**Kick-off: benchtop plasma cleaner**

Laboratories and small production groups that bond or coat small parts need to clean and activate the surfaces first. Solvents leave films, and large plasma machines cost too much for them. We will offer a benchtop low-pressure plasma cleaner that works with the vacuum pump they already own.

**Use**
- Takes loose parts up to 50 mm high, or a 100 mm wafer, 0.8 kg in all.
- Runs on oxygen or argon, each metered up to 20 cm³/min.
- Reaches 0.1 mbar and puts at least 120 W into the discharge.
- Runs for ten minutes at full power in a 25 °C room, with the chamber and door below 60 °C outside.
- Lets air back in within 20 s.
- The door closes with one hand and at most 40 N. The operator can see the glow.
- A computer runs the cycle over USB.

**Fits**
- Bench space with the door shut: 400 mm wide, 600 mm deep, 480 mm high, without hose and cords.
- At most 30 kg without the pump.
- Customer's pump: 8.5 m³/h, KF25 hose (ISO 2861), 8 A, cord with an IEC 60320 C20 plug.
- Gas arrives at 1 bar in 1/4 inch tube. There is no compressed air or cooling water.
- One 120 V, 15 A circuit feeds everything, pump included.

**Safety**
- Opening the door takes the power off the discharge.
- A power failure shuts the gas and the pump line.
- Live parts can be reached only with a tool.
- There is an emergency stop on the front.

**Business**
- 150 machines a year.
- Parts and labour below 7,000 dollars.
- The maker is a small sheet-metal and machining shop. Its press brake can't form deep hoods, and its deburring drum takes only small parts.

## Design

## What the vacuum and the work ask for

A 100 mm wafer and 50 mm of height call for a room of about 140 x 90 mm, once a live shelf and its gaps are counted. At 178 mm deep it holds 140 x 90 x 178 = 2.2 litres. The main load is the atmosphere. On a door seal of 195 mm mean diameter it pushes with 0.101 MPa x 29,900 mm² = 3.0 kN. The work weighs only 8 N.

The pump takes 8 A, which leaves 7 A for the rest.

## Where everything goes

| Choice | Taken | Alternative, and why it loses |
|---|---|---|
| Plasma supply, 110 mm thick | Hung behind the cabinet | Beside it: 356 + 110 = 466 mm, over the 400 allowed. On top: 408 + 110 = 518 mm, over 480 |
| Chamber section | Rectangular | A round bore round 140 x 90 is 166 mm across: 1.7 times the volume to pump and vent |
| Chamber making | Box tube between two plates | From solid: 5.6 kg of chips and a pocket 165 mm deep, against the cost aim |
| Discharge | 50 kHz through a transformer | 13.56 MHz needs a matching network, also against the cost aim |
| Pump valve | Direct solenoid | Pneumatic: the site has no compressed air |
| Cabinet cover | Two flat sides and a shallow lid | One-piece hood: too deep for the brake |

The chamber sits low behind the front panel, with gas on the right and gauge on the left. A deck above it carries mains and control gear. The pump port leaves below the plasma supply.

## A chamber from stock tube

The tube has 5 mm walls. Its corner moment under vacuum is p(a² - ab + b²)/12 = 137 N·mm per mm, with a = 145 and b = 95, so the stress is 6 x 137/5² = 33 MPa. Three millimetres would give about 90 MPa, too near the strength of weld-softened 6061.

Each end is milled to a tenon that bottoms in a 2 mm recess of its plate. This sets length and position without a fixture. The seal welds lie on the vacuum side and the outside has stitches only, so no air is trapped between them.

The chamber enters from the front and hangs on four M5 screws. A cradle carries its rear. The cradle's M4 screws have 7 mm holes under heavy washers, which take up weld distortion.

## A door that air holds shut

With 3 kN available, pump-down needs a catch only for the first seconds. A friction hinge is meant for that job: the door switch pushes 1.5 N at 193 mm from the pin, or 0.29 N·m, against the hinge's 0.6 N·m. Bedding the seal takes 15 to 25 N at the free edge, more than the hinge holds, so the pump must draw the door in across up to 0.4 mm.

The O-ring stands proud when vented, and the door moves in by about 1 mm under vacuum. The hinge leaf therefore has slots with 1.2 mm of float. They let the door lie flat on its seal and keep the vacuum's load off the hinge.

The door is 12.7 mm plate. The window's blind M5 holes set this: their cores are 10.3 mm deep and leave 2.4 mm before the vacuum face. The O-ring, 5 mm in a 3.8 mm dovetail with a 0.1 mm gap, is squeezed 22%.

## A live shelf on ceramic legs

The perforated shelf is 127 x 140 mm, has 59.5 mm of headroom and stands 6.5 mm from the side walls. Four alumina posts carry it. In each, 11.5 mm of solid ceramic parts the live screw from the earthed pin below. One screw near the front frees the shelf from its feed strap.

The feedthrough is a stainless stud in an alumina bush. A groove in the bush keeps a ring free of sputtered metal. Outside, a lidded metal shield covers the stud.

## A pump line that shuts itself

The narrowest round bore behind the inlet screen is the 20 mm valve seat. Beside the open poppet the air has a gap of only 2.5 mm, so the pumping speed is to be tested. A spring closes the valve, and a welded bellows seals its stem. To open, the solenoid meets at most 50 N of atmosphere, 56 N of spring and 14 N of bellows: 120 N against its 140 N.

## Gas, power and interlocks

Each gas has a 25 cm³/min flow controller and a solenoid valve. Both valves and the vent share one manifold. The vent's 2 mm orifice passes roughly 0.6 l/s at first.

The supply steps 48 V up by 125/8 turns to 750 V and delivers 150 W. Its fan blows upward through the heat sink's fins.

The door switch, wall thermostat and vacuum interlock act on the relay that feeds the plasma supply. The emergency stop drops the contactor.

## Pieces and how they are made

At 150 a year, dedicated tooling rarely pays; the alumina posts, 600 a year, get a press die. Sheet parts get most of their holes on the laser, and most other parts start from stock sizes.

| Pieces | Material | Process and what it asks |
|---|---|---|
| Panels, base, lid | DC01 steel, 1.5 mm | Laser, brake (not the flat sides), powder; edges brushed while flat, as the drum is too small |
| Deck, shelf, strap, gas plates | 5052 | Laser; the deck and strap are folded, with 1.5 mm inside radii |
| Chamber tube | 6061 | Sawn box section, ends milled |
| Flange, back plate, door, valve body, bonnet, manifold | 6061 | Milled from plate or bar |
| Stubs, shelf pins, viewport ring | 6061 | Turned |
| Poppet, bellows collar, feed stud | 304 | Turned |
| Stem guide | CuSn12 bronze | Turned, reamed |
| Posts, feed bush and collar | Alumina | Pressed, cut green, fired; bush and collar ground where they seat |
| Plasma supply's case | Galvanised steel, 1.2 mm | Laser, brake |

**Bought:** hinge, solenoids, gauge, flow controllers, KF clamps, fittings, seals, fans, power supplies, mains gear and connectors.

## Order of assembly

1. Press the clinch parts into the sheets; join front panel, base and cradle.
2. Weld, wash and leak test the chamber; fit its feedthrough and slide it in from the front.
3. Fit the shelf, isolation valve and gauge.
4. Slide in the manifold on its plate, then the flow controllers.
5. Fit the equipped deck, then the rear panel over the pump port.
6. Hang the plasma supply and connect it.
7. Hang the door; close sides and lid; test earths, interlocks and plasma.

## Check against the brief

- **Work:** met. The shelf takes a 100 mm wafer, with 59.5 mm of headroom for 50 mm parts; 1 kg is its rated load, for 0.8 kg.
- **Gas:** met, two channels of 25 cm³/min, for 20, with 1/4 inch inlets.
- **0.1 mbar:** to be tested; 0.05 mbar is expected without gas. At 20 cm³/min the pump's 2.4 l/s leaves at least 0.34/2.4 = 0.14 mbar: if the buyer wants 0.1 mbar with gas on, the flow must drop.
- **Discharge power:** 150 W by design; to be tested.
- **60 °C outside:** to be tested. 150 W x 600 s = 90 kJ into 4.9 kg of aluminium is about 20 K, so 45 °C on average.
- **Vent in 20 s:** to be tested; under 10 s is expected.
- **Door push:** to be tested; 15 to 25 N is expected.
- **View:** met, a 32 mm window.
- **Computer control:** the board and USB socket are there; the firmware is still to be written.
- **Bench space:** met, 362 x 522 x 418 mm over screw heads, stop guard and plasma supply, within 400 x 600 x 480.
- **Mass:** met by estimate: 25 kg by design and up to about 27 kg, under the 30 kg allowed; to be confirmed on the scale.
- **Pump:** met for argon, with a KF25 port and a C19 outlet. Open for oxygen: mineral oil in the pump can catch fire or explode on it, and the brief doesn't name the oil. Oxygen may run only with a pump made for it, dry or filled with PFPE oil.
- **Supply:** met in running, 8 + 2.2 + 1.2 = 11.4 A of 15 A; the pump's start is to be tested on the breaker.
- **Air and water:** met, none needed.
- **Door interlock:** provided; to be tested.
- **Power failure:** met, springs close every valve. A vented pump line lifts the poppet with 44 N, against 50 N on its bellows and 36 N of spring.
- **Live parts:** to be tested with the interlock. Every cover is screwed, but the shelf behind the door is made dead by the interlock alone.
- **Emergency stop:** met, on the front; its contactor cuts pump, plasma supply and valves.
- **Volume:** not shown. Laser, mill and lathe make most pieces, and the posts need a press die; the shop's hours for 150 machines must be worked out.
- **Shop limits:** met for the cabinet by the split cover and brushed edges. The plasma supply's case has 110 mm folds, to be checked on the brake.
- **Cost:** not costed. The stock tube and the 50 kHz supply serve it; parts and labour must be summed against 7,000 dollars before release.

**Weak spots I accept**
- The shelf is uncooled. At full power I expect it to pass 100 °C in two minutes and settle near 250 °C, so heat-sensitive work needs less power or time. Once the chamber is vented nothing keeps a hand off it, and that burn I don't accept: before release the door needs a lock that stays shut, even without power, until shelf and work are cool enough to touch. The wait lengthens the cycle and must be measured. The model still lacks this lock.
- Long runs may trip the wall thermostat: without heat loss the chamber would average 60 °C after about 17 minutes.
- Nothing latches the door before pump-down. Tapped holes allow a catch to be added, and it must be if tests show that the pump can't draw the door in.
- The isolation valve comes out only after the plasma supply and rear panel.

design.py (build123d, millimetres) builds the pieces and their assembly, and ends with product, the parts list, where each made piece names the folder of its shop programs. Its other words: bodies: what moves as one, the first standing still; joins: how the copies of a body hold; joints: a tree, each at 0 in the pose drawn; holds_by: the pair that keeps a setting, or hand, or load; stops: copies that meet at the end of a range; followers: pushed along until they touch; springs: their two ends; cables: drawn only; order: each copy with the way it comes from, and how far; show: about six seconds of the product at work; carries: the load of its use; yearly: how many are made in a year; spec: the ratings, loads, sizes and flows of such a product; turn: leaves its place by turning; drives: what moves each axis; tools: tool points with their payload; harnesses: wires and cables with their ends, holds and runs, cut to length. Part 1 of 5:

FILE: design.py
"""Benchtop low-pressure plasma cleaner: 2.2 litre chamber, 150 W at 50 kHz, two gas channels."""
import math

from build123d import *


UP, DOWN, FRONT, BACK, LEFT, RIGHT = (0, 0, 1), (0, 0, -1), (0, -1, 0), (0, 1, 0), (-1, 0, 0), (1, 0, 0)
CUT = Mode.SUBTRACT
BOTH = (-1, 1)

# ---- Standard sizes
PITCH = {3: 0.5, 4: 0.7, 5: 0.8, 6: 1}
CORE_RUN = 2.5  # pitches of core hole beyond a blind thread
LEAD_IN = 0.5  # chamfer on what is pressed in or piloted
CENTRE_D, CENTRE_ANGLE = 1.8, 60  # for the lathe's tailstock
DOVETAIL_ANGLE = 60
CLEAR = {3: 3.4, 4: 4.5, 5: 5.5, 6: 6.6}
PAN_HEAD = {3: (5.6, 2.4), 4: (8, 3.1), 5: (9.5, 3.7)}  # ISO 7045
CAP_HEAD = {3: (5.5, 2.5), 4: (7, 3), 5: (8.5, 4)}  # ISO 4762: head, key
FLAT_HEAD = {4: (8.4, 9.4), 5: (9.3, 10.4)}  # ISO 7046: head, countersink
UNDERCUT_HEAD = 5  # M3 flat head for thin sheet
RIVET_D, RIVET_HOLE, RIVET_HEAD, RIVET_BULB, RIVET_BORE = 3.2, 3.3, (6.4, 1), (4.6, 2.5), 1.9  # ISO 15977: head and set end, across and high
SOCKET_HEAD = 2.24  # ISO 10642: head, in diameters
NUT = {4: (7, 3.2), 5: (8, 4.7), 6: (10, 5.2)}  # ISO 4032
LOCK_NUT = {4: (6.6, 5), 5: (7.5, 6.2)}  # ISO 10511 and 7040: the nylon ring's collar, and the whole height
WASHER = {4: (4.3, 9, 0.8), 5: (5.3, 10, 1), 6: (6.4, 12, 1.6)}  # ISO 7089
WIDE_WASHER = {6: (6.4, 18, 1.6)}  # ISO 7093
HEAVY_WASHER = {4: (4.3, 12, 1.6)}  # DIN 7349
DISC_SPRING = {4: (4.2, 8, 0.2, 0.35), 6: (6.2, 12.5, 0.7, 0.8)}  # DIN 2093 C 8 and A 12.5: bore, outside, thickness, fitted height; free, 0.45 and 1
SHOULDER_HEAD, SHOULDER_D, SHOULDER_L, SHOULDER_THREAD, SHOULDER_SLOT = (7, 1.8), 4, 1.7, 4.5, (0.8, 0.9)  # DIN 923 M3 x 1.6, with its shoulder's allowance
CLINCH = {3: (4.2, 6.3, 1.5), 4: (5.4, 7.9, 2), 5: (6.4, 8.7, 2)}  # hole, body, height
STANDOFF_D = {3: 4.2, 4: 7.1}
KF = {16: (30, 17.2, 20, 16), 25: (40, 26.2, 28, 24)}  # ISO 2861: outside, recess, neck, bore
KF_RIM, KF_RECESS, KF_WEB, KF_SLOPE = 3, 2.5, 3.9, math.tan(math.radians(15))
PIPE_D, PIPE_PITCH, PIPE_CORE, PIPE_TAP, PIPE_DEPTH = 9.73, 0.907, 8.8, 8, 10  # R 1/8
TUBE_D, TUBE_WALL, TUBE_GRIP = 6, 1, 12  # metric tube in compression fittings inside the cabinet
INLET_TUBE_D = 6.35  # the gas inlets take 1/4 inch tube
UNION_D, UNION_PITCH = 11.11, 1.27  # 7/16-20
JACK_D, JACK_PITCH, JACK_TAIL, TAIL_PITCH, JACK_PIN, PLUG_L = 15.88, 1.058, 12, 1, 16, 42  # type N, with an M12 x 1 tail
SOCKET_TAIL, SOCKET_NOSE, SOCKET_PINS, EARTH_LEADS = 10, 12, 2.75, 1.5  # M12 panel connector
RAIL_W, RAIL_H = 35, 7.5  # top-hat rail, EN 60715
IEC_FACE, IEC_BODY, IEC_MOUTH, IEC_SCREWS = (52, 33), (32, 24.5), (29, 21), 42  # IEC 60320 C20 and C19
IEC_FLANGE, IEC_DEPTH, OUTLET_TABS = 3, 22, {"L": (-9, 5), "N": (9, 5), "PE": (0, -5)}  # from outside, earth up, the outlet's L is on the right
INLET_TABS = {pin: (-x, y) for pin, (x, y) in OUTLET_TABS.items()}
LUG_T, TOOTHED_T = 0.8, 0.5  # a ring terminal's tongue, and the washer under it
SPADE_W, SPADE_L, SPADE_ROOT, SPADE_EYE, SPADE_REACH = 6.3, 8, 4, 8, 9  # screw-on tab for a receptacle to IEC 61210
FAN, FAN_T, FAN_HOLES, FAN_LEADS = 80, 25, 71.5, (26, 5)
MOUNT, MOUNT_H = 19, 4.5  # adhesive base for a cable tie
PERF_D, PERF_PITCH = 3.2, 4.75  # staggered perforation of the electrode and the generator's top

# ---- Cabinet: the front panel's face is y = 0
WIDTH, DEPTH, TOP = 356, 368, 408
SHEET = 1.5  # also the inside radius of its bends
BEND, CORNER_GAP = 2 * SHEET, 0.5
BRUSHED_EDGE = 0.3  # the large sheets' cut edges are brushed to this radius, and drawn square
FOOT_D, FOOT_H, FOOT_WEB, FOOT_X, FOOT_Y = 24, 16, 5, 157, 20
LID_LIP, LID_SCREW_Z = 16, 398
LID_GAP, LID_PLAY = 0.2, 0.5  # at its ends, where the panels give, and at its sides, where they don't
TOP_SCREW_X, TOP_SCREW_Y = 102, 7  # flush screws, from the lid into the top flanges of both end panels
HALF = WIDTH / 2 - SHEET - LID_PLAY  # over the panels' side flanges
REAR = DEPTH - 2 * (SHEET + LID_GAP)  # the rear panel's face
MIDDLE = REAR / 2
PANEL_TOP = TOP - SHEET
SIDE_FLANGE, SOLE_FLANGE, TOP_FLANGE = 22, 34, 16
SIDE_TOP = TOP - LID_LIP - LID_PLAY  # the hood's sides are panels of their own, as it is too deep for the brake
SIDE_SCREW_Y, SIDE_SCREW_Z, SILL_SCREW_Z = 13, (60, 205, 350), 30
PEG_D, PEG_Z, PEG_HOLE = 4, 375, 5  # without its screws a side panel hangs on two flush studs
BASE_Z = FOOT_H + SHEET
FLOOR = BASE_Z + SHEET
SOLE_SCREW_X, BASE_MOUNT = 55, (-100, 275)
DECK_Z, DECK_SCREW_Z, DECK_SCREW_X, DECK_LIP = 280, 293, 158, 12
DECK_TOP = DECK_Z + SHEET
DECK_EARTHS, SIDE_EARTH_Z, LID_EARTH = [(-158, 235), (158, 222)], 350, (-140, 235)  # flush studs for the covers' earth leads
KEY_HOLE = 8  # in deck and duct, for the key that frees the isolation valve's plunger
SLOT, SLOT_PITCH = (40, 4), (50, 10)  # for cooling air
BASE_VENT, DECK_VENT_IN, DECK_VENT_OUT = ((-110, 120), 2, 12), ((-50, 35), 4, 3), ((110, 296), 2, 4)  # middle, columns, rows
CHAMBER_GAP, SWITCH_HOLE = 4, 13  # let the chamber and the door switch through the front panel
CONTROL_Z = 341.5  # nameplate, lamp and stop button share this line
PLATE_X, PLATE_W, PLATE_H, PLATE_T, PLATE_RIVETS = -103, 97, 45.5, 1, 89
STOP_X, STOP_HOLE, STOP_HEAD, STOP_H, STOP_PUSH, STOP_TWIST = 128.5, 22.3, 40, 42.5, 4, 30
GUARD_W, GUARD_L, GUARD_H, GUARD_FLARE, GUARD_CROWN = 41, 73, 43.5, 1, 6
GUARD_WALL, GUARD_FLOOR, GUARD_SILL = 2.5, 2, 23
LAMP_D, LAMP_THREAD, LAMP_BEZEL, LENS_D, LENS_H = 9.5, 8, 2, 7.5, 7
LAMP_TABS, STOP_TABS, SWITCH_TABS = (4, -24), (10, -36), (8, -26)  # their pitch and their root

# ---- Chamber: heights are counted from its axis
AXIS_Z = 146
FLANGE, FLANGE_T, FLANGE_SCREW, FLANGE_SINK, PLATE_EDGE = 229, 12.7, 101.6, 0.6, 0.8
ROOM_W, ROOM_R, MOUTH_ROUND = 140, 6.5, 3
ROOM_H = 90
TUBE_L, WALL = 165, 5  # wall
TENON_WALL, TENON_L, TENON_SEAT, TENON_PLAY = 4, 2.5, 2, 0.1  # each end of the tube is milled to bottom in a recess of its plate
BACK_T, BACK_LAND, BACK_APRON, BACK_R = 12, 7, 25, 5
BACK_W, BACK_TOP, BACK_LOW = ROOM_W + 2 * (WALL + BACK_LAND), ROOM_H / 2 + WALL + BACK_LAND, -ROOM_H / 2 - WALL - BACK_APRON
BACK_Y = TUBE_L + BACK_T
PUMP_Z, SCREEN_D, SCREEN_T = 17, 25, 6
PUMP_HOLE, GAUGE_HOLE, SCREEN_HOLE, SCREEN_PITCH, SCREEN_PRESS = 22, 8, 3.5, 4.5, 0.06
PORT_X, PORT_Z = 55, 26  # gas on the right, gauge on the left
STUB_L, STUB_NECK, STUB_COLLAR, SPIGOT, SPIGOT_PLAY = {16: 32, 25: 60}, 18, 2, 1, 0.1
STUB_SEAT = {size: bore + 2 * SPIGOT for size, (*_, bore) in KF.items()}
SWITCH_X, SWITCH_THREAD, SWITCH_PITCH, SWITCH_TRAVEL = 76.2, 8, 0.75, 4
SHELF_W, SHELF_L, SHELF_T, SHELF_Y = 127, 140, 3, 76
POST_D, POST_H, POST_X, POST_Y, POST_EDGE = 20, 25.5, 53, 60, 0.5
POST_BORE, POST_ROOF, POST_PLAY = 10.5, 4.5, 0.3  # depth of the screw's blind hole, and of the slot for its nut
POST_SOCKET, POST_VENT = (7, 3.5), (2, 1)  # 11.5 of solid ceramic part the socket from the live screw
PIN_HEAD, PIN_HEAD_T = 14, 2  # each post stands on a pin's collar
PIN_D, PIN_PROUD = 6, 3  # the pins keep the live shelf off the walls
SHELF_Z = -ROOM_H / 2 + PIN_HEAD_T + POST_H
STRAP_SCREW_Y = 28
STRAP_W, STRAP_T, STRAP_R = 14, 1.5, 5
FEED_Z, FEED_HOLE, BUSH_D, BUSH_T, STUD_HEAD = -30, 12, 20, 8, 10
BUSH_LAP, BUSH_PLAY, BUSH_EDGE, BUSH_SHADOW = 3, 0.3, 0.3, (3, 1.5)  # the shadow groove's depth and width
STUD_D, STUD_L, STUD_THREAD, STUD_COLLAR, STUD_TAP = 6, 46, 20, 14, 8
STUD_FLATS, STUD_FLAT_L, STUD_VENT, STUD_VENT_Z = 11, 6, 1.5, -2
BUSH_GROOVE, STUD_GROOVE, THIN_GROOVE = (13.8, 17.8), 9.8, 1.15  # diameters and depth for O-rings of 1.5 cord
STUD_Y = TUBE_L - BUSH_T - STUD_HEAD
SHIELD_W, SHIELD_H, SHIELD_L, SHIELD_R, SHIELD_SCREW = 80, 38, 36, 2, (35, 13)
SHIELD_END, SHIELD_WALL, SHIELD_CORNER, SHIELD_SINK, SHIELD_TAP, SHIELD_LID_TAP = 10, 4, 7, (8, 7), 7, 8
CRADLE_W, CRADLE_X, CRADLE_EDGE, BOND_X, APRON_SCREW_Z = 70, 17, 8, -70, -66
CRADLE_HOLE = 7  # under wide washers: each screw has 1.5 of play all round for the weldment
CUTOUT, CUTOUT_H, CUTOUT_STUD, CUTOUT_TABS = (60, -4), 12, 5, 9  # the back plate's thermostat

# ---- Door
DOOR_T, DOOR_GAP = 12.7, 0.1  # drawn as the vacuum holds it; vented, it lies on its O-ring, 1 further out
DOOR_FLOAT, FLOAT_SPARE = 1.2, 0.3  # slots in its hinge leaf let it lie flat on the O-ring, and keep the vacuum's load off the hinge
DOOR_Y = -FLANGE_T - DOOR_GAP
DOOR_FACE = DOOR_Y - DOOR_T
SEAL_BORE, SEAL_CORD = 190, 5  # stock FKM: a push of 15 to 25 N at the free edge beds it all round
SEAL_DEPTH, SEAL_FLOOR, SEAL_ENTRY = 3.8, 9, 10  # dovetail
SEAL_GROOVE = ((SEAL_BORE + SEAL_CORD) / 2, SEAL_FLOOR, SEAL_DEPTH, SEAL_ENTRY)
HINGE_OFF, KNUCKLE_D, KNUCKLE, KNUCKLES, LEAF_T, LEAF_W = 2.3, 4, 6.35, 35, 1, 12
HINGE_X, HINGE_Y = -FLANGE / 2 - HINGE_OFF, -FLANGE_T - DOOR_GAP / 2
LEAF_SCREW, LEAF_TAP, LEAF_SLOT = 6.4, 8, 4.1  # from the pin; depth of thread; width of the slots
DOOR_BOND_X, DOOR_BOND_TAP = -75, 8  # an earth lead lies under door and flange
DOOR_SCREW_Z = (-101.6, -38, 38, 101.6)
JAMB_SCREW_Z = (-89, -25.4, 25.4, 89)  # staggered, so that the heads pass each other
DOOR_SWING = 178.4  # until its face meets the side panel's edge
RING_D, RING_T, RING_PCD, SIGHT_D, RING_SINK, RING_SINK_D, RING_EDGE = 82.5, 16, 66.7, 32, 7, 10, 0.5
RING_TAP, RING_VENT, WINDOW_GROOVE = 8.3, (2.5, 1.5), (35.6, 42.4, 1.7)
GLASS_D, GLASS_T, GLASS_LIFT, CUSHION_D, CUSHION_T = 48, 6, 0.2, 51.8, 1.5
CATCH_W, CATCH_H, CATCH_L, CATCH_HOLES, KNOB_HOLES = 16, 62.5, 25.4, 45, 50
CATCH_X, CATCH_Z, KNOB_X = FLANGE / 2 + 1 + CATCH_W / 2, (CATCH_H - FLANGE) / 2, 105
CATCH_SCREWS, CATCH_TAP, KEEPER_TAP, KNOB_TAP = 30, 10, 8, 6  # screwed on from inside the cabinet; depths of thread

# ---- Isolation valve: heights are counted from its inlet
VALVE, VALVE_LOW, VALVE_HIGH, VALVE_BORE = 50, -62, 22, 36
SEAT_Z, SEAT_BORE, OUTLET_Z, VALVE_LIFT = -14, 20, -40, 8
THROAT_Z, PORT_DEPTH, BONNET_TAP, VALVE_TAP = OUTLET_Z - 12, VALVE / 2 - 2, 11, 10
POPPET_D, POPPET_T, STEM_D, STEM_PLAY, STEM_THREAD, STEM_END, STEM_RELIEF = 31, 6, 8, 0.2, 5, 9, 2  # the play takes up the run-out of the solenoid's thread
SEAT_RING, SEAT_CORD = 20, 3.5  # FKM of 50 Shore A: the spring squeezes it 15%, and with the pump's pull 22%
SEAT_DEPTH, SEAT_FLOOR, SEAT_ENTRY = 2.7, 6.2, 6.4  # dovetail
SEAT_GROOVE = ((SEAT_RING + SEAT_CORD) / 2, SEAT_FLOOR, SEAT_DEPTH, SEAT_ENTRY)
BONNET_GROOVE = (38.8, 44.2, 1.5)  # diameters and depth
BELLOWS_BORE, BELLOWS_PLY, BELLOWS_FOLDS, BELLOWS_FREE = 19, 0.13, 22, 25  # as wide as the poppet, and never stretched
WELD_LIP, WELD_RELIEF = 0.5, 1.5  # a thin rim at each end of the bellows, with a square groove behind it
COLLAR_D, COLLAR_T, COLLAR_NECK, PILOT_PLAY = 46, 4, WELD_LIP + WELD_RELIEF, 0.15
BONNET_T, BONNET_H, BONNET_SCREW, BOSS_D, STEM_HOLE, BREATHER_D, BREATHER_Z = 12, 24, 19.5, 30, 9, 2.5, 2.4
GUIDE_D, GUIDE_L, GUIDE_Z, GUIDE_PRESS = 14, 8, 4.7, 0.05
LIFT_D, LIFT_L, LIFT_NOSE, LIFT_THREAD, LIFT_PITCH, LIFT_TAP, LIFT_CORE, LIFT_LEADS = 63, 60, 9, 20, 1.5, 10, 13, (0, -34, 49)
ARMATURE_D, ARMATURE_Z, ARMATURE_CONE, LIFT_ROD, LIFT_ROD_Z, LIFT_TAIL = 28, (5, 26), 60, 12, -8, 8
GAUGE_L = 84
STEM_TOP = VALVE_HIGH + BONNET_H + LIFT_ROD_Z
STEM_HOLD_Z = VALVE_HIGH + BREATHER_Z - SEAT_Z  # above the poppet's face
VALVE_SCREW_Z = -52
JOINT_Y = BACK_Y + STUB_L[25] + KF_WEB / 2
GAUGE_JOINT_Y = BACK_Y + STUB_L[16] + KF_WEB / 2
VALVE_Y = JOINT_Y + KF_WEB / 2 + STUB_L[25] + VALVE / 2
VALVE_Z = AXIS_Z + PUMP_Z
CRADLE_L = VALVE_Y - VALVE / 2 - BACK_Y
SPRING_D, SPRING_WIRE, SPRING_COILS, SPRING_FREE, SPRING_PILOT = 16, 1.5, 6, 41, (12.4, 3)
SPRING_L = VALVE_HIGH - COLLAR_T - SEAT_Z - POPPET_T
BELLOWS_L = SPRING_L - COLLAR_NECK

# ---- Gas panel
GAS_X, VENT_X = (123, 153), 93
STATION_X = (*GAS_X, VENT_X)
GAS_STANDOFF, GAS_PLATE_T = 20, 3
GAS_Z = BASE_Z + GAS_STANDOFF + GAS_PLATE_T
MFC_L, MFC_H, MFC_AXIS, MFC_FEET = 124, 110, 12.7, ((-9, 34.5), (9, -34.5))  # MFC foot
FITTING_L, LINK_GAP = 24, 16
GAS_PLAY = 3  # each way along a gas line: its controller sits in slots, its bulkhead between two nuts
UNION_REACH, JAM_NUT, TUBE_NUT = 28, (16, 4), (14.3, 13, 8)  # the bulkhead's reach into the cabinet; flats, length and thread of its nuts
UNION_STAND, NUT_CAP = JAM_NUT[1] + GAS_PLAY, TUBE_NUT[1] - TUBE_NUT[2]
UNION_ENDS = (NUT_CAP - UNION_REACH - SHEET, UNION_STAND + FITTING_L - NUT_CAP)
SLED_W, SLED_L, SLED_SLOTS = 29, 160, (18, 140)
MFC_Y = REAR - SHEET - UNION_REACH - LINK_GAP - MFC_L / 2
MANIFOLD_FRONT, MANIFOLD_BACK, MANIFOLD_H, MANIFOLD_X = -14, 22, 32, (PORT_X - 15, GAS_X[1] + 15)
MANIFOLD_Y = MFC_Y - MFC_L / 2 - LINK_GAP - FITTING_L - MANIFOLD_BACK
GALLERY_Y, GALLERY_D, ORIFICE, ORIFICE_Z, PILOT_LIFT = -2.5, 8, 2, 23, 1.5
PILOT_THREAD, PILOT_PITCH, PILOT_TAP, PILOT_RECESS, PILOT_SEAT, PILOT_SEAT_H = 16, 1, 7, 20, 5, 1
SUPPLY_D, RISER_D, RISER_Y, OUTFLOW_D = 3, 2.5, 5.5, 4.5
SUPPLY_L = MANIFOLD_BACK - RISER_Y + SUPPLY_D / 2
PILOT_LEADS = (0, -13, 38)
MANIFOLD_FEET, MANIFOLD_TAP = [(108, 12), (138, 12)], 8
GAS_POSTS, GAS_EDGE = [(93, -21), (153, -21), (108, 30), (138, 30)], 7  # about the manifold
FEED_TUBE_Y, FEED_TUBE_R = 240, 20

# ---- Rear panel: x and z of its fittings
INLET, OUTLET = (-135, 60), (-70, 60)
BREAKER, BREAKER_SCREWS, BREAKER_THROW, BREAKER_DEPTH, BREAKER_TABS = (-135, 135), 42, 40, 40, (19, 36)
DATA, DATA_SCREWS, DATA_DEPTH = (-70, 135), 28, 30
EARTH, CABINET_FAN = (-100, 95), (85, 135)
BREAKER_BOSS, DATA_MOUTH, CUTOUT_PLAY = (16, 24), (12.5, 11.5), 0.5
PLUG_HOLE, UNION_HOLE, PORT_HOLE, GRILLE_D, GRILLE_PITCH, GRILLE_R = 32, 12, KF[25][0] + 3, 5, 7, 35.5

# ---- Generator: counted from the middle of the face that looks at the cabinet
GEN_W, GEN_D, GEN_TOP, GEN_GAP = 292, 110, 418, 4
GEN_H, GEN_T, SPACER_D = 228, 1.2, 12
GEN_Z = GEN_TOP - GEN_H / 2
GEN_LIP, GEN_NOTCH_X, GEN_NOTCH = 13, 131, 2.5
GEN_VENT_X, GEN_VENT_Y, GEN_VENT_W, GEN_VENT_L = 17, 56, 137, 72
GEN_STUDS = [(x, z) for x in (-120, 120) for z in (-98, 60)]
GEN_JACK, GEN_SOCKET, GEN_POWER, GEN_EARTH, GEN_RETURN = (-95, -70), (-50, -70), (85, -85), (126, -62), (-126, -62)
GEN_MOUNT = (15, -82)
SINK_X, SINK_BASE, SINK_L, FINS, FIN_T, FIN_H, FIN_PITCH = 5, 8, 140, 9, 3, 24, 11
SINK_W = (FINS - 1) * FIN_PITCH + FIN_T
SINK_FEET = [(SINK_X + SINK_BASE / 2, z) for z in (-40, 40)]
SINK_TAP, INVERTER_L, INVERTER_W, INVERTER_LIFT = 10, 136, 86, 8
INVERTER_HOLES = [(i * 63, k * 3.5 * FIN_PITCH) for i in BOTH for k in BOTH]  # every screw ends between two fins
GROUND_PAD = (-54, -6)  # where the board's 0 V is bonded to earth
TRANSISTOR_X, THERMOSTAT_X, TAB_Y, TAB_ACCESS = (-30, -15, 15, 30), 0, 2.5 * FIN_PITCH, 7
TAB_T, LEG_REACH, LEG_PITCH, LEG_HOLE = 2.7, 17, 2.54, 1.1  # TO-220, fully insulated
SINK_HOLES = INVERTER_HOLES + [(x, TAB_Y) for x in (*TRANSISTOR_X, THERMOSTAT_X)]
BULK, BULK_W, BULK_L, BULK_H, BULK_HOLES = (100, 30), 56, 150, 45, (36, 100)  # 48 V supply
BULK_WAYS, BULK_ENTRY = {"+48V": -21, "GND": -13.5, "L": 4, "N": 11.5, "PE": 19}, 26
TOROID, CORE_D, CORE_BORE, CORE_H = (-85, 25), 63, 38, 25
SECONDARY, BARRIER, PRIMARY, PAD_T, DISC_T = 1, 1, 2, 2, 3
PRIMARY_TURNS, SECONDARY_TURNS, BUS_VOLTS, HERTZ = 8, 125, 48, 50000
SECONDARY_GAP, PRIMARY_GAP = 8, 24  # between start and finish: the primary stays 8 from where the secondary's leads leave the barrier
PRIMARY_AMPS, SECONDARY_AMPS = 5.5, 0.35  # at full power
TOROID_D, TOROID_H = (size + 2 * (SECONDARY + BARRIER + PRIMARY) for size in (CORE_D, CORE_H))
OUTPUT_Z, OUTPUT_L, OUTPUT_W, OUTPUT_HOLES = -35, 64, 32, [(s * 27.5, 0) for s in BOTH]  # output board, below the transformer
OUTPUT_PAD_X, LIVE_Y, RETURN_Y, WIRE_HOLE = 20, 9.5, -12, 1.4  # its solder pads

# ---- Equipment deck: x and y
RAIL, RAIL_L = (20, 255), 270
DUCT_Y, DUCT_L, DUCT_W, DUCT_H, DUCT_SLOT, DUCT_PITCH = (178, 332), 250, 25, 40, 7.5, 12.5  # one duct before the rail, one behind it
BOARD, BOARD_W, BOARD_L, BOARD_T, BOARD_R, BOARD_STANDOFF = (-20, 100), 160, 100, 1.6, 2, 10
BOARD_HOLE, BOARD_HOLES = 3.2, [(x, y) for x in (-75, 0, 75) for y in (-45, 45)]
GROMMETS, GROMMET_HOLE = {"mains": (-155, DUCT_Y[1]), "generator": (155, DUCT_Y[1]), "signals": (-155, 100), "valves": (95, 135), "flows": (120, 80)}, 22
BRIDGE_W, BRIDGE_SLOT = 6, (7, 2.5)  # tie bridges, cut in the deck; all their cables run along y
BRIDGES = {"door switch": (85, 90), "fan": (55, 300), "gauge front": (-148, 150), "USB rear": (-85, 235),
           **{name: (x, 200) for name, x in (("gauge", -140), ("USB", -85), ("generator", -60), ("valves", 55), ("flow 1", 123), ("flow 2", 145))}}
RAIL_UNITS = {  # width, length, height of the shoulders, height, ways in front and behind
    "End bracket": (8, 44, 26, 32, (0, 0)),
    "Earth terminal": (6.2, 48, 34, 40, (1, 1)),
    "Terminal": (6.2, 48, 34, 40, (1, 1)),
    "Fuse terminal": (8.2, 60, 34, 55, (1, 1)),
    "Pump relay": (22.5, 70, 36, 60, (3, 1)),
    "Contactor": (45, 58, 38, 57, (5, 3)),
    "Generator relay": (16, 70, 36, 60, (2, 2)),
    "Control supply": (70, 90, 32, 55, (4, 2)),
}
WAY_PITCH, WAY_DROP, JUMPER_D, JUMPER_L = 7.5, 12, 2.5, 12
RAIL_X = {
    "End bracket": [-108, 147],
    "Earth terminal": [-100.9 + k * RAIL_UNITS["Earth terminal"][0] for k in range(4)],
    "Terminal": [-76.1 + k * RAIL_UNITS["Terminal"][0] for k in range(6)],  # jumpered in pairs: live, neutral, switched neutral
    "Fuse terminal": [-37.9 + k * RAIL_UNITS["Fuse terminal"][0] for k in range(2)],
    "Pump relay": [-12],
    "Contactor": [25],
    "Generator relay": [64],
    "Control supply": [108],
}

# ---- Plugs of the two boards: the net of each pin
CONTROL_PLUGS = {
    "J1": ("+24V", "GND", "+24V", "+24V_SAFE"),  # supply; the contactor's third pole feeds the valves
    "J2": ("STOP_OK", "CONTACTOR", "+24V_FUSED", "PUMP", "DOOR_OK", "GENERATOR"),
    "J3": ("+24V_FUSED", "STOP_OK", None, "+24V_FUSED", "LAMP"),
    "J4": ("+24V_FUSED", None, "DOOR_OK"),
    "J5": ("+24V_SAFE", "GAS1", "+24V_SAFE", "GAS2", "+24V_SAFE", "VENT", None),
    "J6": ("+24V_SAFE", "LIFT"),
    "J7": ("+24V_FUSED", "GND"),  # cabinet fan
    "J8": ("+24V_FUSED", "GND", "SET1", "FLOW1", "GND", "GND"),  # on screened cables the last pin takes the screen
    "J9": ("+24V_FUSED", "GND", "SET2", "FLOW2", "GND", "GND"),
    "J10": ("+24V_FUSED", "GND", "PRESSURE", "GND", "GND"),
    "J11": ("DOOR_OK", "RF_ON", "GND", "RF_SET", "GND", "RF_MON", "GND", "GND"),
    "J12": ("VBUS", "USB_DM", "USB_DP", "GND", "GND"),
}
INVERTER_PLUGS = {"J1": ("+48V", "GND"), "J2": ("PRIMARY_A", None, "PRIMARY_B"), "J3": CONTROL_PLUGS["J11"][:-1], "J4": ("+12V", "GND")}


# ======== Features that many pieces share

def facing(point, way=UP, across=None):
    return Plane(origin=point, z_dir=way, x_dir=across or (BACK if way[0] else RIGHT))


def at(point, way=UP, across=None):
    """The place of a piece whose own z axis points along way."""
    return Location(facing(point, way, across))


def span(size, middle=0):
    return middle - size / 2, middle + size / 2


def corners(a, b=None):
    return [(i * a / 2, k * (b or a) / 2) for i in BOTH for k in BOTH]


def block(xs, ys, zs, mode=Mode.ADD):
    with Locations((min(xs), min(ys), min(zs))):
        Box(*(abs(b - a) for a, b in (xs, ys, zs)), align=Align.MIN, mode=mode)


def rods(d, starts, way, length, mode=Mode.ADD):
    with Locations(*[at(p, way) for p in starts]):
        Cylinder(d / 2, length, align=(Align.CENTER, Align.CENTER, Align.MIN), mode=mode)


def drill(d, starts, way, depth):
    rods(d, starts, way, depth, CUT)


def tap(d, starts, way, depth):
    """Blind metric threads with their deeper core holes."""
    drill(d - PITCH[d], starts, way, depth + CORE_RUN * PITCH[d])
    drill(d, starts, way, depth)


def pipe_port(starts, way):
    drill(PIPE_CORE, starts, way, PIPE_DEPTH)
    drill(PIPE_D, starts, way, PIPE_TAP)


def countersink(d, mouth, starts, way, depth):
    with Locations(*[at(p, way) for p in starts]):
        Cone(mouth / 2, 0, mouth / 2, align=(Align.CENTER, Align.CENTER, Align.MIN), mode=CUT)
    drill(CLEAR[d], starts, way, depth)


def hexagon(flats, start, way, length, mode=Mode.ADD):
    with BuildSketch(facing(start, way)) as section:
        RegularPolygon(flats / 2, 6, major_radius=False)
    extrude(section.sketch, length, mode=mode)


def turned(profile, start=(0, 0, 0), way=UP, mode=Mode.ADD):
    """Revolves an outline of (radius, height) about an axis."""
    with BuildSketch(Plane(at(start, way) * Location(Plane.XZ))) as section:
        Polygon(*profile, align=None)
    revolve(section.sketch, Axis(start, way), mode=mode)


def face_groove(inner, outer, depth, start=(0, 0, 0), way=UP):
    turned([(inner / 2, 0), (outer / 2, 0), (outer / 2, depth), (inner / 2, depth)], start, way, CUT)


def dovetail_mouth(floor, depth):
    return floor - 2 * depth / math.tan(math.radians(DOVETAIL_ANGLE))


def dovetail(r, floor, depth, entry, way, side):
    """A ring groove that keeps its O-ring; a pocket on one side lets the cutter in and vents the groove."""
    turned([*[(x, 0) for x in span(dovetail_mouth(floor, depth), r)], *[(x, depth) for x in span(-floor, r)]], way=way, mode=CUT)
    drill(entry, [tuple(Vector(side) * r)], way, depth)


def centre_hole(z):
    turned([(0, z), (CENTRE_D / 2, z), (0, z - CENTRE_D / 2 / math.tan(math.radians(CENTRE_ANGLE / 2)))], mode=CUT)


def fold(corner, out, up, length, height, t=SHEET, ears=0):
    """A square bend and its leg. corner: the middle of the sharp outer edge; out: from the web to that edge; ears: how far the leg is longer at each end."""
    plane = Plane(origin=corner, x_dir=out, z_dir=Vector(out).cross(Vector(up)))
    with BuildSketch(plane) as bend:
        with Locations((-2 * t, 2 * t)):
            Circle(2 * t)
            Circle(t, mode=CUT)
        Rectangle(2 * t, 2 * t, align=(Align.MAX, Align.MIN), mode=Mode.INTERSECT)
    extrude(bend.sketch, length / 2, both=True)
    with BuildSketch(plane) as leg:
        with Locations((0, 2 * t)):
            Rectangle(t, height - 2 * t, align=(Align.MAX, Align.MIN))
    extrude(leg.sketch, length / 2 + ears, both=True)


def staggered(width, length, pitch):
    """Centres of a 60 degree pattern that fills a rectangle about the origin."""
    rise = pitch * math.sin(math.radians(60))
    rows, halves = int(length / 2 / rise), int(width / pitch)
    return [(i * pitch / 2, k * rise) for k in range(-rows, rows + 1) for i in range(-halves, halves + 1) if (i + k) % 2 == 0]


def pierced(outline, d, centres):
    """A face with a field of round holes."""
    return Face(outline.face().outer_wire(), [Wire.make_circle(d / 2, Plane((x, y, 0))) for x, y in centres])


def socket_pins(*names):
    return {name: (p.position.X, p.position.Y) for name, p in zip(names, PolarLocations(SOCKET_PINS, len(names), 30).local_locations) if name}


def tenon(play=0):
    """Width, height and corner radius of the chamber tube's milled ends, or of their recesses."""
    r = TENON_WALL + play
    return ROOM_W + 2 * r, ROOM_H + 2 * r, r


def kf_flange(size):
    """The outline of a KF flange from its bore to its neck; the sealing face is at height 0."""
    outside, recess, neck, bore = (d / 2 for d in KF[size])
    return [(bore, KF_RECESS), (recess, KF_RECESS), (recess, 0), (outside, 0), (outside, KF_RIM), (neck, KF_RIM + (outside - neck) * KF_SLOPE)]


POWER_PINS = socket_pins("1", None, "3", "PE")  # IEC 61076-2-111, S code: L on 1, N on 3
SIGNAL_PINS = {**socket_pins(*"1234567"), "8": (0, 0)}  # IEC 61076-2-101, A code
GRILLE = [p for p in staggered(FAN, FAN, GRILLE_PITCH) if math.hypot(*p) < GRILLE_R]
TOP_SCREWS = corners(2 * TOP_SCREW_X, REAR - 2 * TOP_SCREW_Y)
POSTS = corners(2 * POST_X, 2 * POST_Y)
SHELF_PINS = [(x, SHELF_Y + y, -ROOM_H / 2 - WALL) for x, y in POSTS]
SCREEN_HOLES = [p for p in staggered(SCREEN_D, SCREEN_D, SCREEN_PITCH) if math.hypot(*p) < 2.1 * SCREEN_PITCH]
SHELF_HOLES = [p for p in staggered(SHELF_W - 7, SHELF_L - 7, PERF_PITCH)
               if min(math.dist(p, q) for q in POSTS) > 7.2 and math.dist(p, (0, STRAP_SCREW_Y - SHELF_Y)) > 5.8]
SHELF_NOTCHES = [(x, y) for x, y in staggered(SHELF_W + PERF_D, SHELF_L - 7, PERF_PITCH) if abs(x) > SHELF_W / 2]  # the pattern runs out through both sides
GEN_VENT_HOLES = staggered(GEN_VENT_W - PERF_D, GEN_VENT_L - PERF_D, PERF_PITCH)
GEN_END_SCREWS = [(x, 8) for x in (-122, -61, 61, 122)] + [(s * (GEN_W / 2 - 8), GEN_D / 2) for s in BOTH]
GEN_BACK_SCREWS = corners(GEN_W - 16, 150)
RING_SCREWS = corners(RING_PCD * math.sin(math.radians(45)))
CRADLE_FEET = [(s * CRADLE_X, y) for s in BOTH for y in (45, CRADLE_L - 25)]
RAIL_FEET = [(RAIL[0] + s * (RAIL_L / 2 - 20), RAIL[1]) for s in BOTH]
DUCT_FEET = [(s * (DUCT_L / 2 - 20), y) for y in DUCT_Y for s in BOTH]
SOCKET_HOLES = [(x, z) for middle, z in (INLET, OUTLET) for x in span(IEC_SCREWS, middle)]
INSERT_HOLES = [(BREAKER[0], BREAKER[1] + s * BREAKER_SCREWS / 2) for s in BOTH] + [(DATA[0] + s * DATA_SCREWS / 2, DATA[1]) for s in BOTH]
GAS_FEET = [(x + dx, MFC_Y + dy) for x in GAS_X for dx, dy in MFC_FEET] + [(x, MANIFOLD_Y + y) for x, y in MANIFOLD_FEET]
GAS_STANDS = [(x + dx, MFC_Y + dy) for x in GAS_X for dx, dy in corners(*SLED_SLOTS)] + [(x, MANIFOLD_Y + y) for x, y in GAS_POSTS]


# ======== Cabinet

def end_panel(inward):
    """What the front and the rear panel share: a pan with two side flanges, a sole, and a top flange that carries the lid; its face is y = 0."""
    k = inward[1]
    block(span(2 * (HALF - BEND)), (0, k * SHEET), (FOOT_H + BEND, PANEL_TOP - BEND))
    fold((0, 0, FOOT_H), DOWN, inward, 2 * (HALF - BEND), SOLE_FLANGE)
    fold((0, 0, PANEL_TOP), UP, inward, 2 * (HALF - BEND), TOP_FLANGE)
    for s in BOTH:
        fold((s * HALF, 0, (FOOT_H + PANEL_TOP) / 2), (s, 0, 0), inward, PANEL_TOP - FOOT_H - 2 * BEND, SIDE_FLANGE, ears=SHEET - CORNER_GAP)
        drill(CLINCH[4][0], [(s * HALF, k * SIDE_SCREW_Y, z) for z in (*SIDE_SCREW_Z, LID_SCREW_Z)], (-s, 0, 0), SHEET)
        drill(PEG_HOLE, [(s * HALF, k * SIDE_SCREW_Y, PEG_Z + (PEG_HOLE - PEG_D) / 2)], (-s, 0, 0), SHEET)
        drill(CLEAR[4], [(s * x, k * FOOT_Y, FOOT_H) for x in (FOOT_X, SOLE_SCREW_X)], UP, SHEET)
        drill(CLINCH[3][0], [(s * TOP_SCREW_X, k * TOP_SCREW_Y, PANEL_TOP)], DOWN, SHEET)


def vent_slots(middle, columns, rows):
    with BuildSketch() as slots:
        with Locations(middle), GridLocations(*SLOT_PITCH, columns, rows):
            SlotOverall(*SLOT)
    extrude(slots.sketch, SHEET, mode=CUT)


def make_front_panel():
    with BuildPart() as panel:
        end_panel(BACK)
        block(span(BACK_W + 2 * CHAMBER_GAP), (0, SHEET), (AXIS_Z + BACK_LOW - CHAMBER_GAP, AXIS_Z + BACK_TOP + CHAMBER_GAP), CUT)
        drill(CLINCH[5][0], [(x, 0, AXIS_Z + z) for x, z in corners(2 * FLANGE_SCREW)], BACK, SHEET)
        drill(CLINCH[4][0], [(0, 0, LID_SCREW_Z)], BACK, SHEET)
        drill(4, [(-HALF, SIDE_SCREW_Y, DECK_SCREW_Z)], RIGHT, 2 * HALF)  # the deck's studs
        drill(SWITCH_HOLE, [(SWITCH_X, 0, AXIS_Z + FLANGE_SCREW)], BACK, SHEET)
        drill(CLEAR[4], [(CATCH_X, 0, z) for z in span(CATCH_SCREWS, AXIS_Z + CATCH_Z)], BACK, SHEET)
        drill(RIVET_HOLE, [(x, 0, CONTROL_Z) for x in span(PLATE_RIVETS, PLATE_X)], BACK, SHEET)
        drill(LAMP_THREAD + 0.2, [(0, 0, CONTROL_Z)], BACK, SHEET)
        drill(STOP_HOLE, [(STOP_X, 0, CONTROL_Z)], BACK, SHEET)  # IEC 60947-5-1
    return panel.part


def make_rear_panel():
    with BuildPart() as panel:
        end_panel(FRONT)
        for (x, z), (wide, high) in ((INLET, IEC_BODY), (OUTLET, IEC_BODY), (DATA, DATA_MOUTH), (BREAKER, BREAKER_BOSS)):  # IEC 60320 C20 and C19, USB-B
            block(span(wide + CUTOUT_PLAY, x), (-SHEET, 0), span(high + CUTOUT_PLAY, z), CUT)
        for d, places in (
            (CLINCH[3][0], SOCKET_HOLES),
            (CLEAR[3], INSERT_HOLES),
            (4, [EARTH]),
            (CLEAR[4], [(s * DECK_SCREW_X, DECK_SCREW_Z) for s in BOTH]),
            (CLEAR[4], [(CABINET_FAN[0] + x, CABINET_FAN[1] + z) for x, z in corners(FAN_HOLES)]),
            (GRILLE_D, [(CABINET_FAN[0] + x, CABINET_FAN[1] + z) for x, z in GRILLE]),
            (CLEAR[5], [(x, GEN_Z + z) for x, z in GEN_STUDS]),
            (PLUG_HOLE, [(x, GEN_Z + z) for x, z in (GEN_JACK, GEN_SOCKET, GEN_POWER)]),
            (UNION_HOLE, [(x, GAS_Z + MFC_AXIS) for x in GAS_X]),
            (PORT_HOLE, [(0, VALVE_Z + OUTLET_Z)]),
        ):
            drill(d, [(x, 0, z) for x, z in places], FRONT, SHEET)
    return panel.part


def make_base():
    with BuildPart() as base:
        block(span(2 * (HALF - BEND)), (BEND + 1, REAR - BEND - 1), (0, SHEET))
        for s in BOTH:
            fold((s * HALF, MIDDLE, 0), (s, 0, 0), UP, REAR - 2 * (SIDE_FLANGE + 1), SIDE_FLANGE)
            drill(CLINCH[4][0], [(s * HALF, MIDDLE, SILL_SCREW_Z - BASE_Z)], (-s, 0, 0), SHEET)
            drill(CLINCH[4][0], [(s * x, y, 0) for x in (FOOT_X, SOLE_SCREW_X) for y in (FOOT_Y, REAR - FOOT_Y)], UP, SHEET)
        drill(CLINCH[4][0], [(x, BACK_Y + y, 0) for x, y in CRADLE_FEET], UP, SHEET)
        drill(STANDOFF_D[4], [(x, y, 0) for x, y in GAS_STANDS], UP, SHEET)
        vent_slots(*BASE_VENT)
    return base.part


def make_deck():
    inner = HALF - SHEET - TOOTHED_T
    with BuildPart() as deck:
        block(span(2 * (inner - BEND)), (SHEET + BEND, REAR - SHEET - BEND), (0, SHEET))
        fold((0, SHEET, 0), FRONT, UP, 2 * (inner - SIDE_FLANGE), DECK_LIP)
        fold((0, REAR - SHEET, 0), BACK, UP, 2 * (inner - 2 * BEND), SIDE_FLANGE)
        for s in BOTH:
            fold((s * inner, MIDDLE, 0), (s, 0, 0), UP, REAR - 2 * (SHEET + BEND), SIDE_FLANGE)
        with BuildSketch(Plane.YZ.offset(-inner), Plane.YZ.offset(inner - SHEET)):  # slides onto the front panel's studs
            with Locations((SIDE_SCREW_Y / 2, DECK_SCREW_Z - DECK_Z)):
                SlotCenterToCenter(SIDE_SCREW_Y, CLEAR[4])
        extrude(amount=SHEET, mode=CUT)
        drill(CLINCH[4][0], [(s * DECK_SCREW_X, REAR - SHEET, DECK_SCREW_Z - DECK_Z) for s in BOTH], FRONT, SHEET)
        drill(CLINCH[4][0], [(x, y, 0) for x, y in RAIL_FEET + DUCT_FEET], UP, SHEET)
        drill(STANDOFF_D[3], [(BOARD[0] + x, BOARD[1] + y, 0) for x, y in BOARD_HOLES], UP, SHEET)
        drill(GROMMET_HOLE, [(x, y, 0) for x, y in GROMMETS.values()], UP, SHEET)
        drill(4, [(x, y, 0) for x, y in DECK_EARTHS], UP, SHEET)
        drill(KEY_HOLE, [(0, VALVE_Y, 0)], UP, SHEET)
        with BuildSketch():
            with Locations(*BRIDGES.values()), GridLocations(BRIDGE_W + BRIDGE_SLOT[1], 0, 2, 1):
                SlotOverall(*BRIDGE_SLOT, rotation=90)
        extrude(amount=SHEET, mode=CUT)
        vent_slots(*DECK_VENT_IN)
        vent_slots(*DECK_VENT_OUT)
    return deck.part


def make_side_panel():
    with BuildPart() as panel:
        block((0, SHEET), span(DEPTH), (FOOT_H, SIDE_TOP))
        drill(CLEAR[4], [(0, s * (MIDDLE - SIDE_SCREW_Y), z) for s in BOTH for z in SIDE_SCREW_Z] + [(0, 0, SILL_SCREW_Z)], RIGHT, SHEET)
        drill(4, [(0, 0, SIDE_EARTH_Z)], RIGHT, SHEET)
        drill(PEG_D, [(0, s * (MIDDLE - SIDE_SCREW_Y), PEG_Z) for s in BOTH], RIGHT, SHEET)
    return panel.part


def make_lid():
    with BuildPart() as lid:
        block(span(WIDTH - 2 * BEND), span(DEPTH - 2 * BEND), (-SHEET, 0))
        for s in BOTH:
            fold((s * WIDTH / 2, 0, 0), (s, 0, 0), DOWN, DEPTH - 2 * BEND, LID_LIP, ears=BEND)
            fold((0, s * DEPTH / 2, 0), (0, s, 0), DOWN, WIDTH - 2 * BEND, LID_LIP, ears=SHEET - CORNER_GAP)
            drill(CLEAR[4], [(s * WIDTH / 2, k * (MIDDLE - SIDE_SCREW_Y), LID_SCREW_Z - TOP) for k in BOTH], (-s, 0, 0), SHEET)
        drill(CLEAR[4], [(0, -DEPTH / 2, LID_SCREW_Z - TOP)], BACK, SHEET)
        countersink(3, UNDERCUT_HEAD, [(x, y, 0) for x, y in TOP_SCREWS], DOWN, SHEET)
        drill(4, [(LID_EARTH[0], LID_EARTH[1] - MIDDLE, 0)], DOWN, SHEET)
    return lid.part


def make_nameplate():
    with BuildPart() as plate:
        with BuildSketch():
            RectangleRounded(PLATE_W, PLATE_H, 1)
            with GridLocations(PLATE_RIVETS, 0, 2, 1):
                Circle(RIVET_HOLE / 2, mode=CUT)
        extrude(amount=PLATE_T)
    return plate.part


def make_foot():
    r = FOOT_D / 2
    with BuildPart() as foot:
        turned([(2.25, 0), (r, 0), (r - 1, -FOOT_H), (5, -FOOT_H), (5, -FOOT_WEB), (2.25, -FOOT_WEB)])
        fillet(foot.edges().group_by(Axis.Z)[0], 0.5)
    return foot.part


def make_cradle():
    chamber_z, valve_z = AXIS_Z + APRON_SCREW_Z - FLOOR, VALVE_Z + VALVE_SCREW_Z - FLOOR
    with BuildPart() as cradle:  # carries the chamber's rear end and the isolation valve
        block(span(CRADLE_W), (BEND, CRADLE_L - BEND), (0, SHEET))
        fold((0, 0, 0), FRONT, UP, CRADLE_W, chamber_z + CRADLE_EDGE)
        fold((0, CRADLE_L, 0), BACK, UP, CRADLE_W, valve_z + CRADLE_EDGE)
        drill(CRADLE_HOLE, [(s * CRADLE_X, 0, chamber_z) for s in BOTH], BACK, SHEET)
        drill(CRADLE_HOLE, [(s * CRADLE_X, CRADLE_L, valve_z) for s in BOTH], FRONT, SHEET)
        drill(CRADLE_HOLE, [(x, y, 0) for x, y in CRADLE_FEET], UP, SHEET)
    return cradle.part


# ======== Front controls: z points out of the panel

def guard_outline(z, inset=0):
    """Four arcs: the crowns of the two hoods, which flare outward, and the slightly bulging sides."""
    high, wide = GUARD_L / 2 + GUARD_FLARE * z / GUARD_H - inset, GUARD_W / 2 - inset
    corner_x, corner_y = wide - 0.8, high - GUARD_CROWN + 0.2 * inset
    with BuildSketch(Plane.XY.offset(z)) as outline:
        with BuildLine():
            for s in BOTH:
                ThreePointArc((s * corner_x, s * corner_y), (0, s * high), (-s * corner_x, s * corner_y))
                ThreePointArc((s * corner_x, -s * corner_y), (s * wide, 0), (s * corner_x, s * corner_y))
        make_face()
        fillet(outline.vertices(), 7 - inset)
    return outline.sketch


def make_stop_guard():
    with BuildPart() as guard:
        loft([guard_outline(0), guard_outline(GUARD_H)])
        loft([guard_outline(GUARD_FLOOR, GUARD_WALL), guard_outline(GUARD_H, GUARD_WALL)], mode=CUT)
        with BuildSketch(Plane.YZ) as scoop:  # lets the fingers reach the head from both sides
            half = [(21, GUARD_SILL), (26, GUARD_H + 0.2), (GUARD_L / 2, GUARD_H + 0.2), (GUARD_L / 2, GUARD_H + 2)]
            Polygon(*half, *[(-y, z) for y, z in half[::-1]], align=None)
            fillet(scoop.vertices().group_by(Axis.Y)[1].sort_by(Axis.X)[1:3], 4)
            fillet(scoop.vertices().group_by(Axis.Y)[0], 6)
        extrude(amount=30, both=True, mode=CUT)
        drill(STOP_HOLE, [(0, 0, 0)], UP, GUARD_FLOOR)
    return guard.part


def make_stop_body():
    pitch, root = STOP_TABS
    with BuildPart() as body:
        turned([(0, root), (9.5, root), (9.5, -14), (11, -14), (11, GUARD_FLOOR), (14.5, GUARD_FLOOR), (14.5, 14),
                (7.05, 14), (7.05, 10), (9, 10), (9, 8 - STOP_PUSH), (0, 8 - STOP_PUSH)])
        for x in span(pitch):
            block(span(0.8, x), span(6.3), (root - 8, root))
    return body.part

def make_stop_head():
    r = STOP_HEAD / 2
    with BuildPart() as head:
        with BuildSketch(Plane.XZ) as section:
            with BuildLine():
                Polyline((0, STOP_H), (0, 8), (8.8, 8), (8.8, 10), (7, 10), (7, 14 + STOP_PUSH), (14.5, 14 + STOP_PUSH), (14.5, 27), (r, 30), (r, STOP_H - 2))
                TangentArc((0, STOP_H), (r, STOP_H - 2), tangent=(1, 0))
            make_face()
            fillet(section.vertices().group_by(Axis.X)[-1].sort_by(Axis.Y)[-1], 2.5)
        revolve(axis=Axis.Z)
    return head.part


def make_lamp_body():
    pitch, root = LAMP_TABS
    with BuildPart() as body:
        turned([(0, root), (3.3, root), (3.3, -10), (LAMP_THREAD / 2, -10), (LAMP_THREAD / 2, 0), (LAMP_D / 2, 0), (LAMP_D / 2, LAMP_BEZEL - 0.5),
                (LENS_D / 2, LAMP_BEZEL), (0, LAMP_BEZEL)])
        for x in span(pitch):
            block(span(0.5, x), span(2.8), (root - 7, root))
    return body.part


def make_lamp_lens():
    with BuildPart() as lens:
        rods(LENS_D, [(0, 0, LAMP_BEZEL)], UP, LENS_H)
        fillet(lens.edges().sort_by(Axis.Z)[-1], 1)
    return lens.part


def make_switch_body():
    r, nose, (pitch, root) = SWITCH_THREAD / 2, FLANGE_T - 0.5, SWITCH_TABS
    with BuildPart() as body:
        turned([(0, root), (8, root), (8, -3), (6, -3), (6, 0), (r, 0), (r, nose - 0.5), (r - 0.5, nose), (2.05, nose),
                (2.05, -8 + SWITCH_TRAVEL), (3.2, -8 + SWITCH_TRAVEL), (3.2, -11), (0, -11)])
        for x in span(pitch):
            block(span(0.5, x), span(4.8), (root - 7, root))
    return body.part


def make_switch_plunger():
    with BuildPart() as plunger:
        turned([(0, -10), (3, -10), (3, -8), (2, -8), (2, -DOOR_Y), (0, -DOOR_Y)])
        fillet(plunger.edges().sort_by(Axis.Z)[-1], 1.2)
    return plunger.part


# ======== Chamber

def make_flange():
    with BuildPart() as flange:
        with BuildSketch(Plane.XZ):
            Rectangle(FLANGE, FLANGE)
            RectangleRounded(ROOM_W, ROOM_H, ROOM_R, mode=CUT)
        extrude(amount=FLANGE_T)
        fillet(flange.faces().sort_by(Axis.Y)[0].inner_wires()[0].edges(), MOUTH_ROUND)
        chamfer(flange.faces().sort_by(Axis.Y)[0].outer_wire().edges(), PLATE_EDGE)
        with BuildSketch(Plane.XZ):  # locates the tube
            RectangleRounded(*tenon(TENON_PLAY))
        extrude(amount=TENON_SEAT, mode=CUT)
        countersink(5, FLAT_HEAD[5][1] + 2 * FLANGE_SINK, [(x, -FLANGE_T, z) for x, z in corners(2 * FLANGE_SCREW)], BACK, FLANGE_T)
        drill(SWITCH_THREAD, [(SWITCH_X, 0, FLANGE_SCREW)], FRONT, FLANGE_T)  # M8 x 0.75
        tap(3, [(-FLANGE / 2, HINGE_Y + LEAF_SCREW, z) for z in JAMB_SCREW_Z], RIGHT, LEAF_TAP)
        tap(4, [(DOOR_BOND_X, -FLANGE_T / 2, -FLANGE / 2)], UP, DOOR_BOND_TAP)
    return flange.part


def make_chamber_tube():
    with BuildPart() as tube:
        middle, half = Plane.XZ.offset((TENON_SEAT - TUBE_L) / 2), (TUBE_L + TENON_SEAT) / 2
        with BuildSketch(middle):
            Rectangle(ROOM_W + 2 * WALL, ROOM_H + 2 * WALL)
        extrude(amount=half - TENON_L, both=True)
        with BuildSketch(middle):
            RectangleRounded(*tenon())
        extrude(amount=half, both=True)
        with BuildSketch(middle):
            Rectangle(ROOM_W, ROOM_H)
        extrude(amount=half, both=True, mode=CUT)
        drill(PIN_D, SHELF_PINS, UP, WALL)
    return tube.part


def make_shelf_pin():
    with BuildPart() as pin:  # its collar is welded tight to the chamber's floor, inside
        rods(PIN_D - SPIGOT_PLAY, [(0, 0, 0)], UP, WALL + PIN_HEAD_T + PIN_PROUD)
        chamfer(pin.edges().filter_by(GeomType.CIRCLE), LEAD_IN)
        rods(PIN_HEAD, [(0, 0, WALL)], UP, PIN_HEAD_T)
    return pin.part


def make_back_plate():
    with BuildPart() as plate:
        block(span(BACK_W), (-TENON_SEAT, BACK_T), (BACK_LOW, BACK_TOP))
        fillet(plate.edges().filter_by(Axis.Y), BACK_R)
        with BuildSketch(Plane.XZ):  # locates the tube
            RectangleRounded(*tenon(TENON_PLAY))
        extrude(amount=TENON_SEAT, mode=CUT)
        drill(SCREEN_D, [(0, 0, PUMP_Z)], BACK, SCREEN_T)
        drill(PUMP_HOLE, [(0, 0, PUMP_Z)], BACK, BACK_T)
        drill(STUB_SEAT[25], [(0, BACK_T, PUMP_Z)], FRONT, SPIGOT)
        drill(GAUGE_HOLE, [(-PORT_X, 0, PORT_Z)], BACK, BACK_T)
        drill(STUB_SEAT[16], [(-PORT_X, BACK_T, PORT_Z)], FRONT, SPIGOT)
        drill(PIPE_CORE, [(PORT_X, 0, PORT_Z)], BACK, BACK_T)
        pipe_port([(PORT_X, BACK_T, PORT_Z)], FRONT)
        drill(FEED_HOLE, [(0, 0, FEED_Z)], BACK, BACK_T)
        face_groove(*BUSH_GROOVE, THIN_GROOVE, (0, 0, FEED_Z), BACK)
        tap(4, [(s * SHIELD_SCREW[0], BACK_T, FEED_Z + s * SHIELD_SCREW[1]) for s in BOTH] + [(CUTOUT[0], BACK_T, CUTOUT[1])], FRONT, SHIELD_TAP)
        drill(4, [(x, BACK_T, APRON_SCREW_Z) for x in (BOND_X, -CRADLE_X, CRADLE_X)], FRONT, BACK_T + TENON_SEAT)  # M4, below the vacuum wall
    return plate.part


def make_stub(size):
    """A KF weld stub, bevelled down to a thin locating spigot that melts with the root pass; the root is z = 0, the sealing face on top."""
    neck, bore, length = KF[size][2] / 2, KF[size][3] / 2, STUB_L[size]
    collar, spigot = neck + STUB_COLLAR, (STUB_SEAT[size] - SPIGOT_PLAY) / 2
    outline = kf_flange(size) + [(neck, STUB_NECK), (collar, STUB_NECK + 2 * STUB_COLLAR), (collar, length - (collar - spigot)),
                                 (spigot, length), (spigot, length + SPIGOT), (bore, length + SPIGOT)]
    with BuildPart() as stub:
        turned([(r, length - z) for r, z in outline])
    return stub.part


def make_pump_stub():
    return make_stub(25)  # KF25 flange


def make_gauge_stub():
    return make_stub(16)  # KF16 flange


def make_port_screen():
    with BuildPart() as screen:
        rods(SCREEN_D + SCREEN_PRESS, [(0, 0, 0)], UP, SCREEN_T)
        chamfer(screen.edges().sort_by(Axis.Z)[-1], LEAD_IN)
        drill(SCREEN_HOLE, [(x, y, 0) for x, y in SCREEN_HOLES], UP, SCREEN_T)
    return screen.part
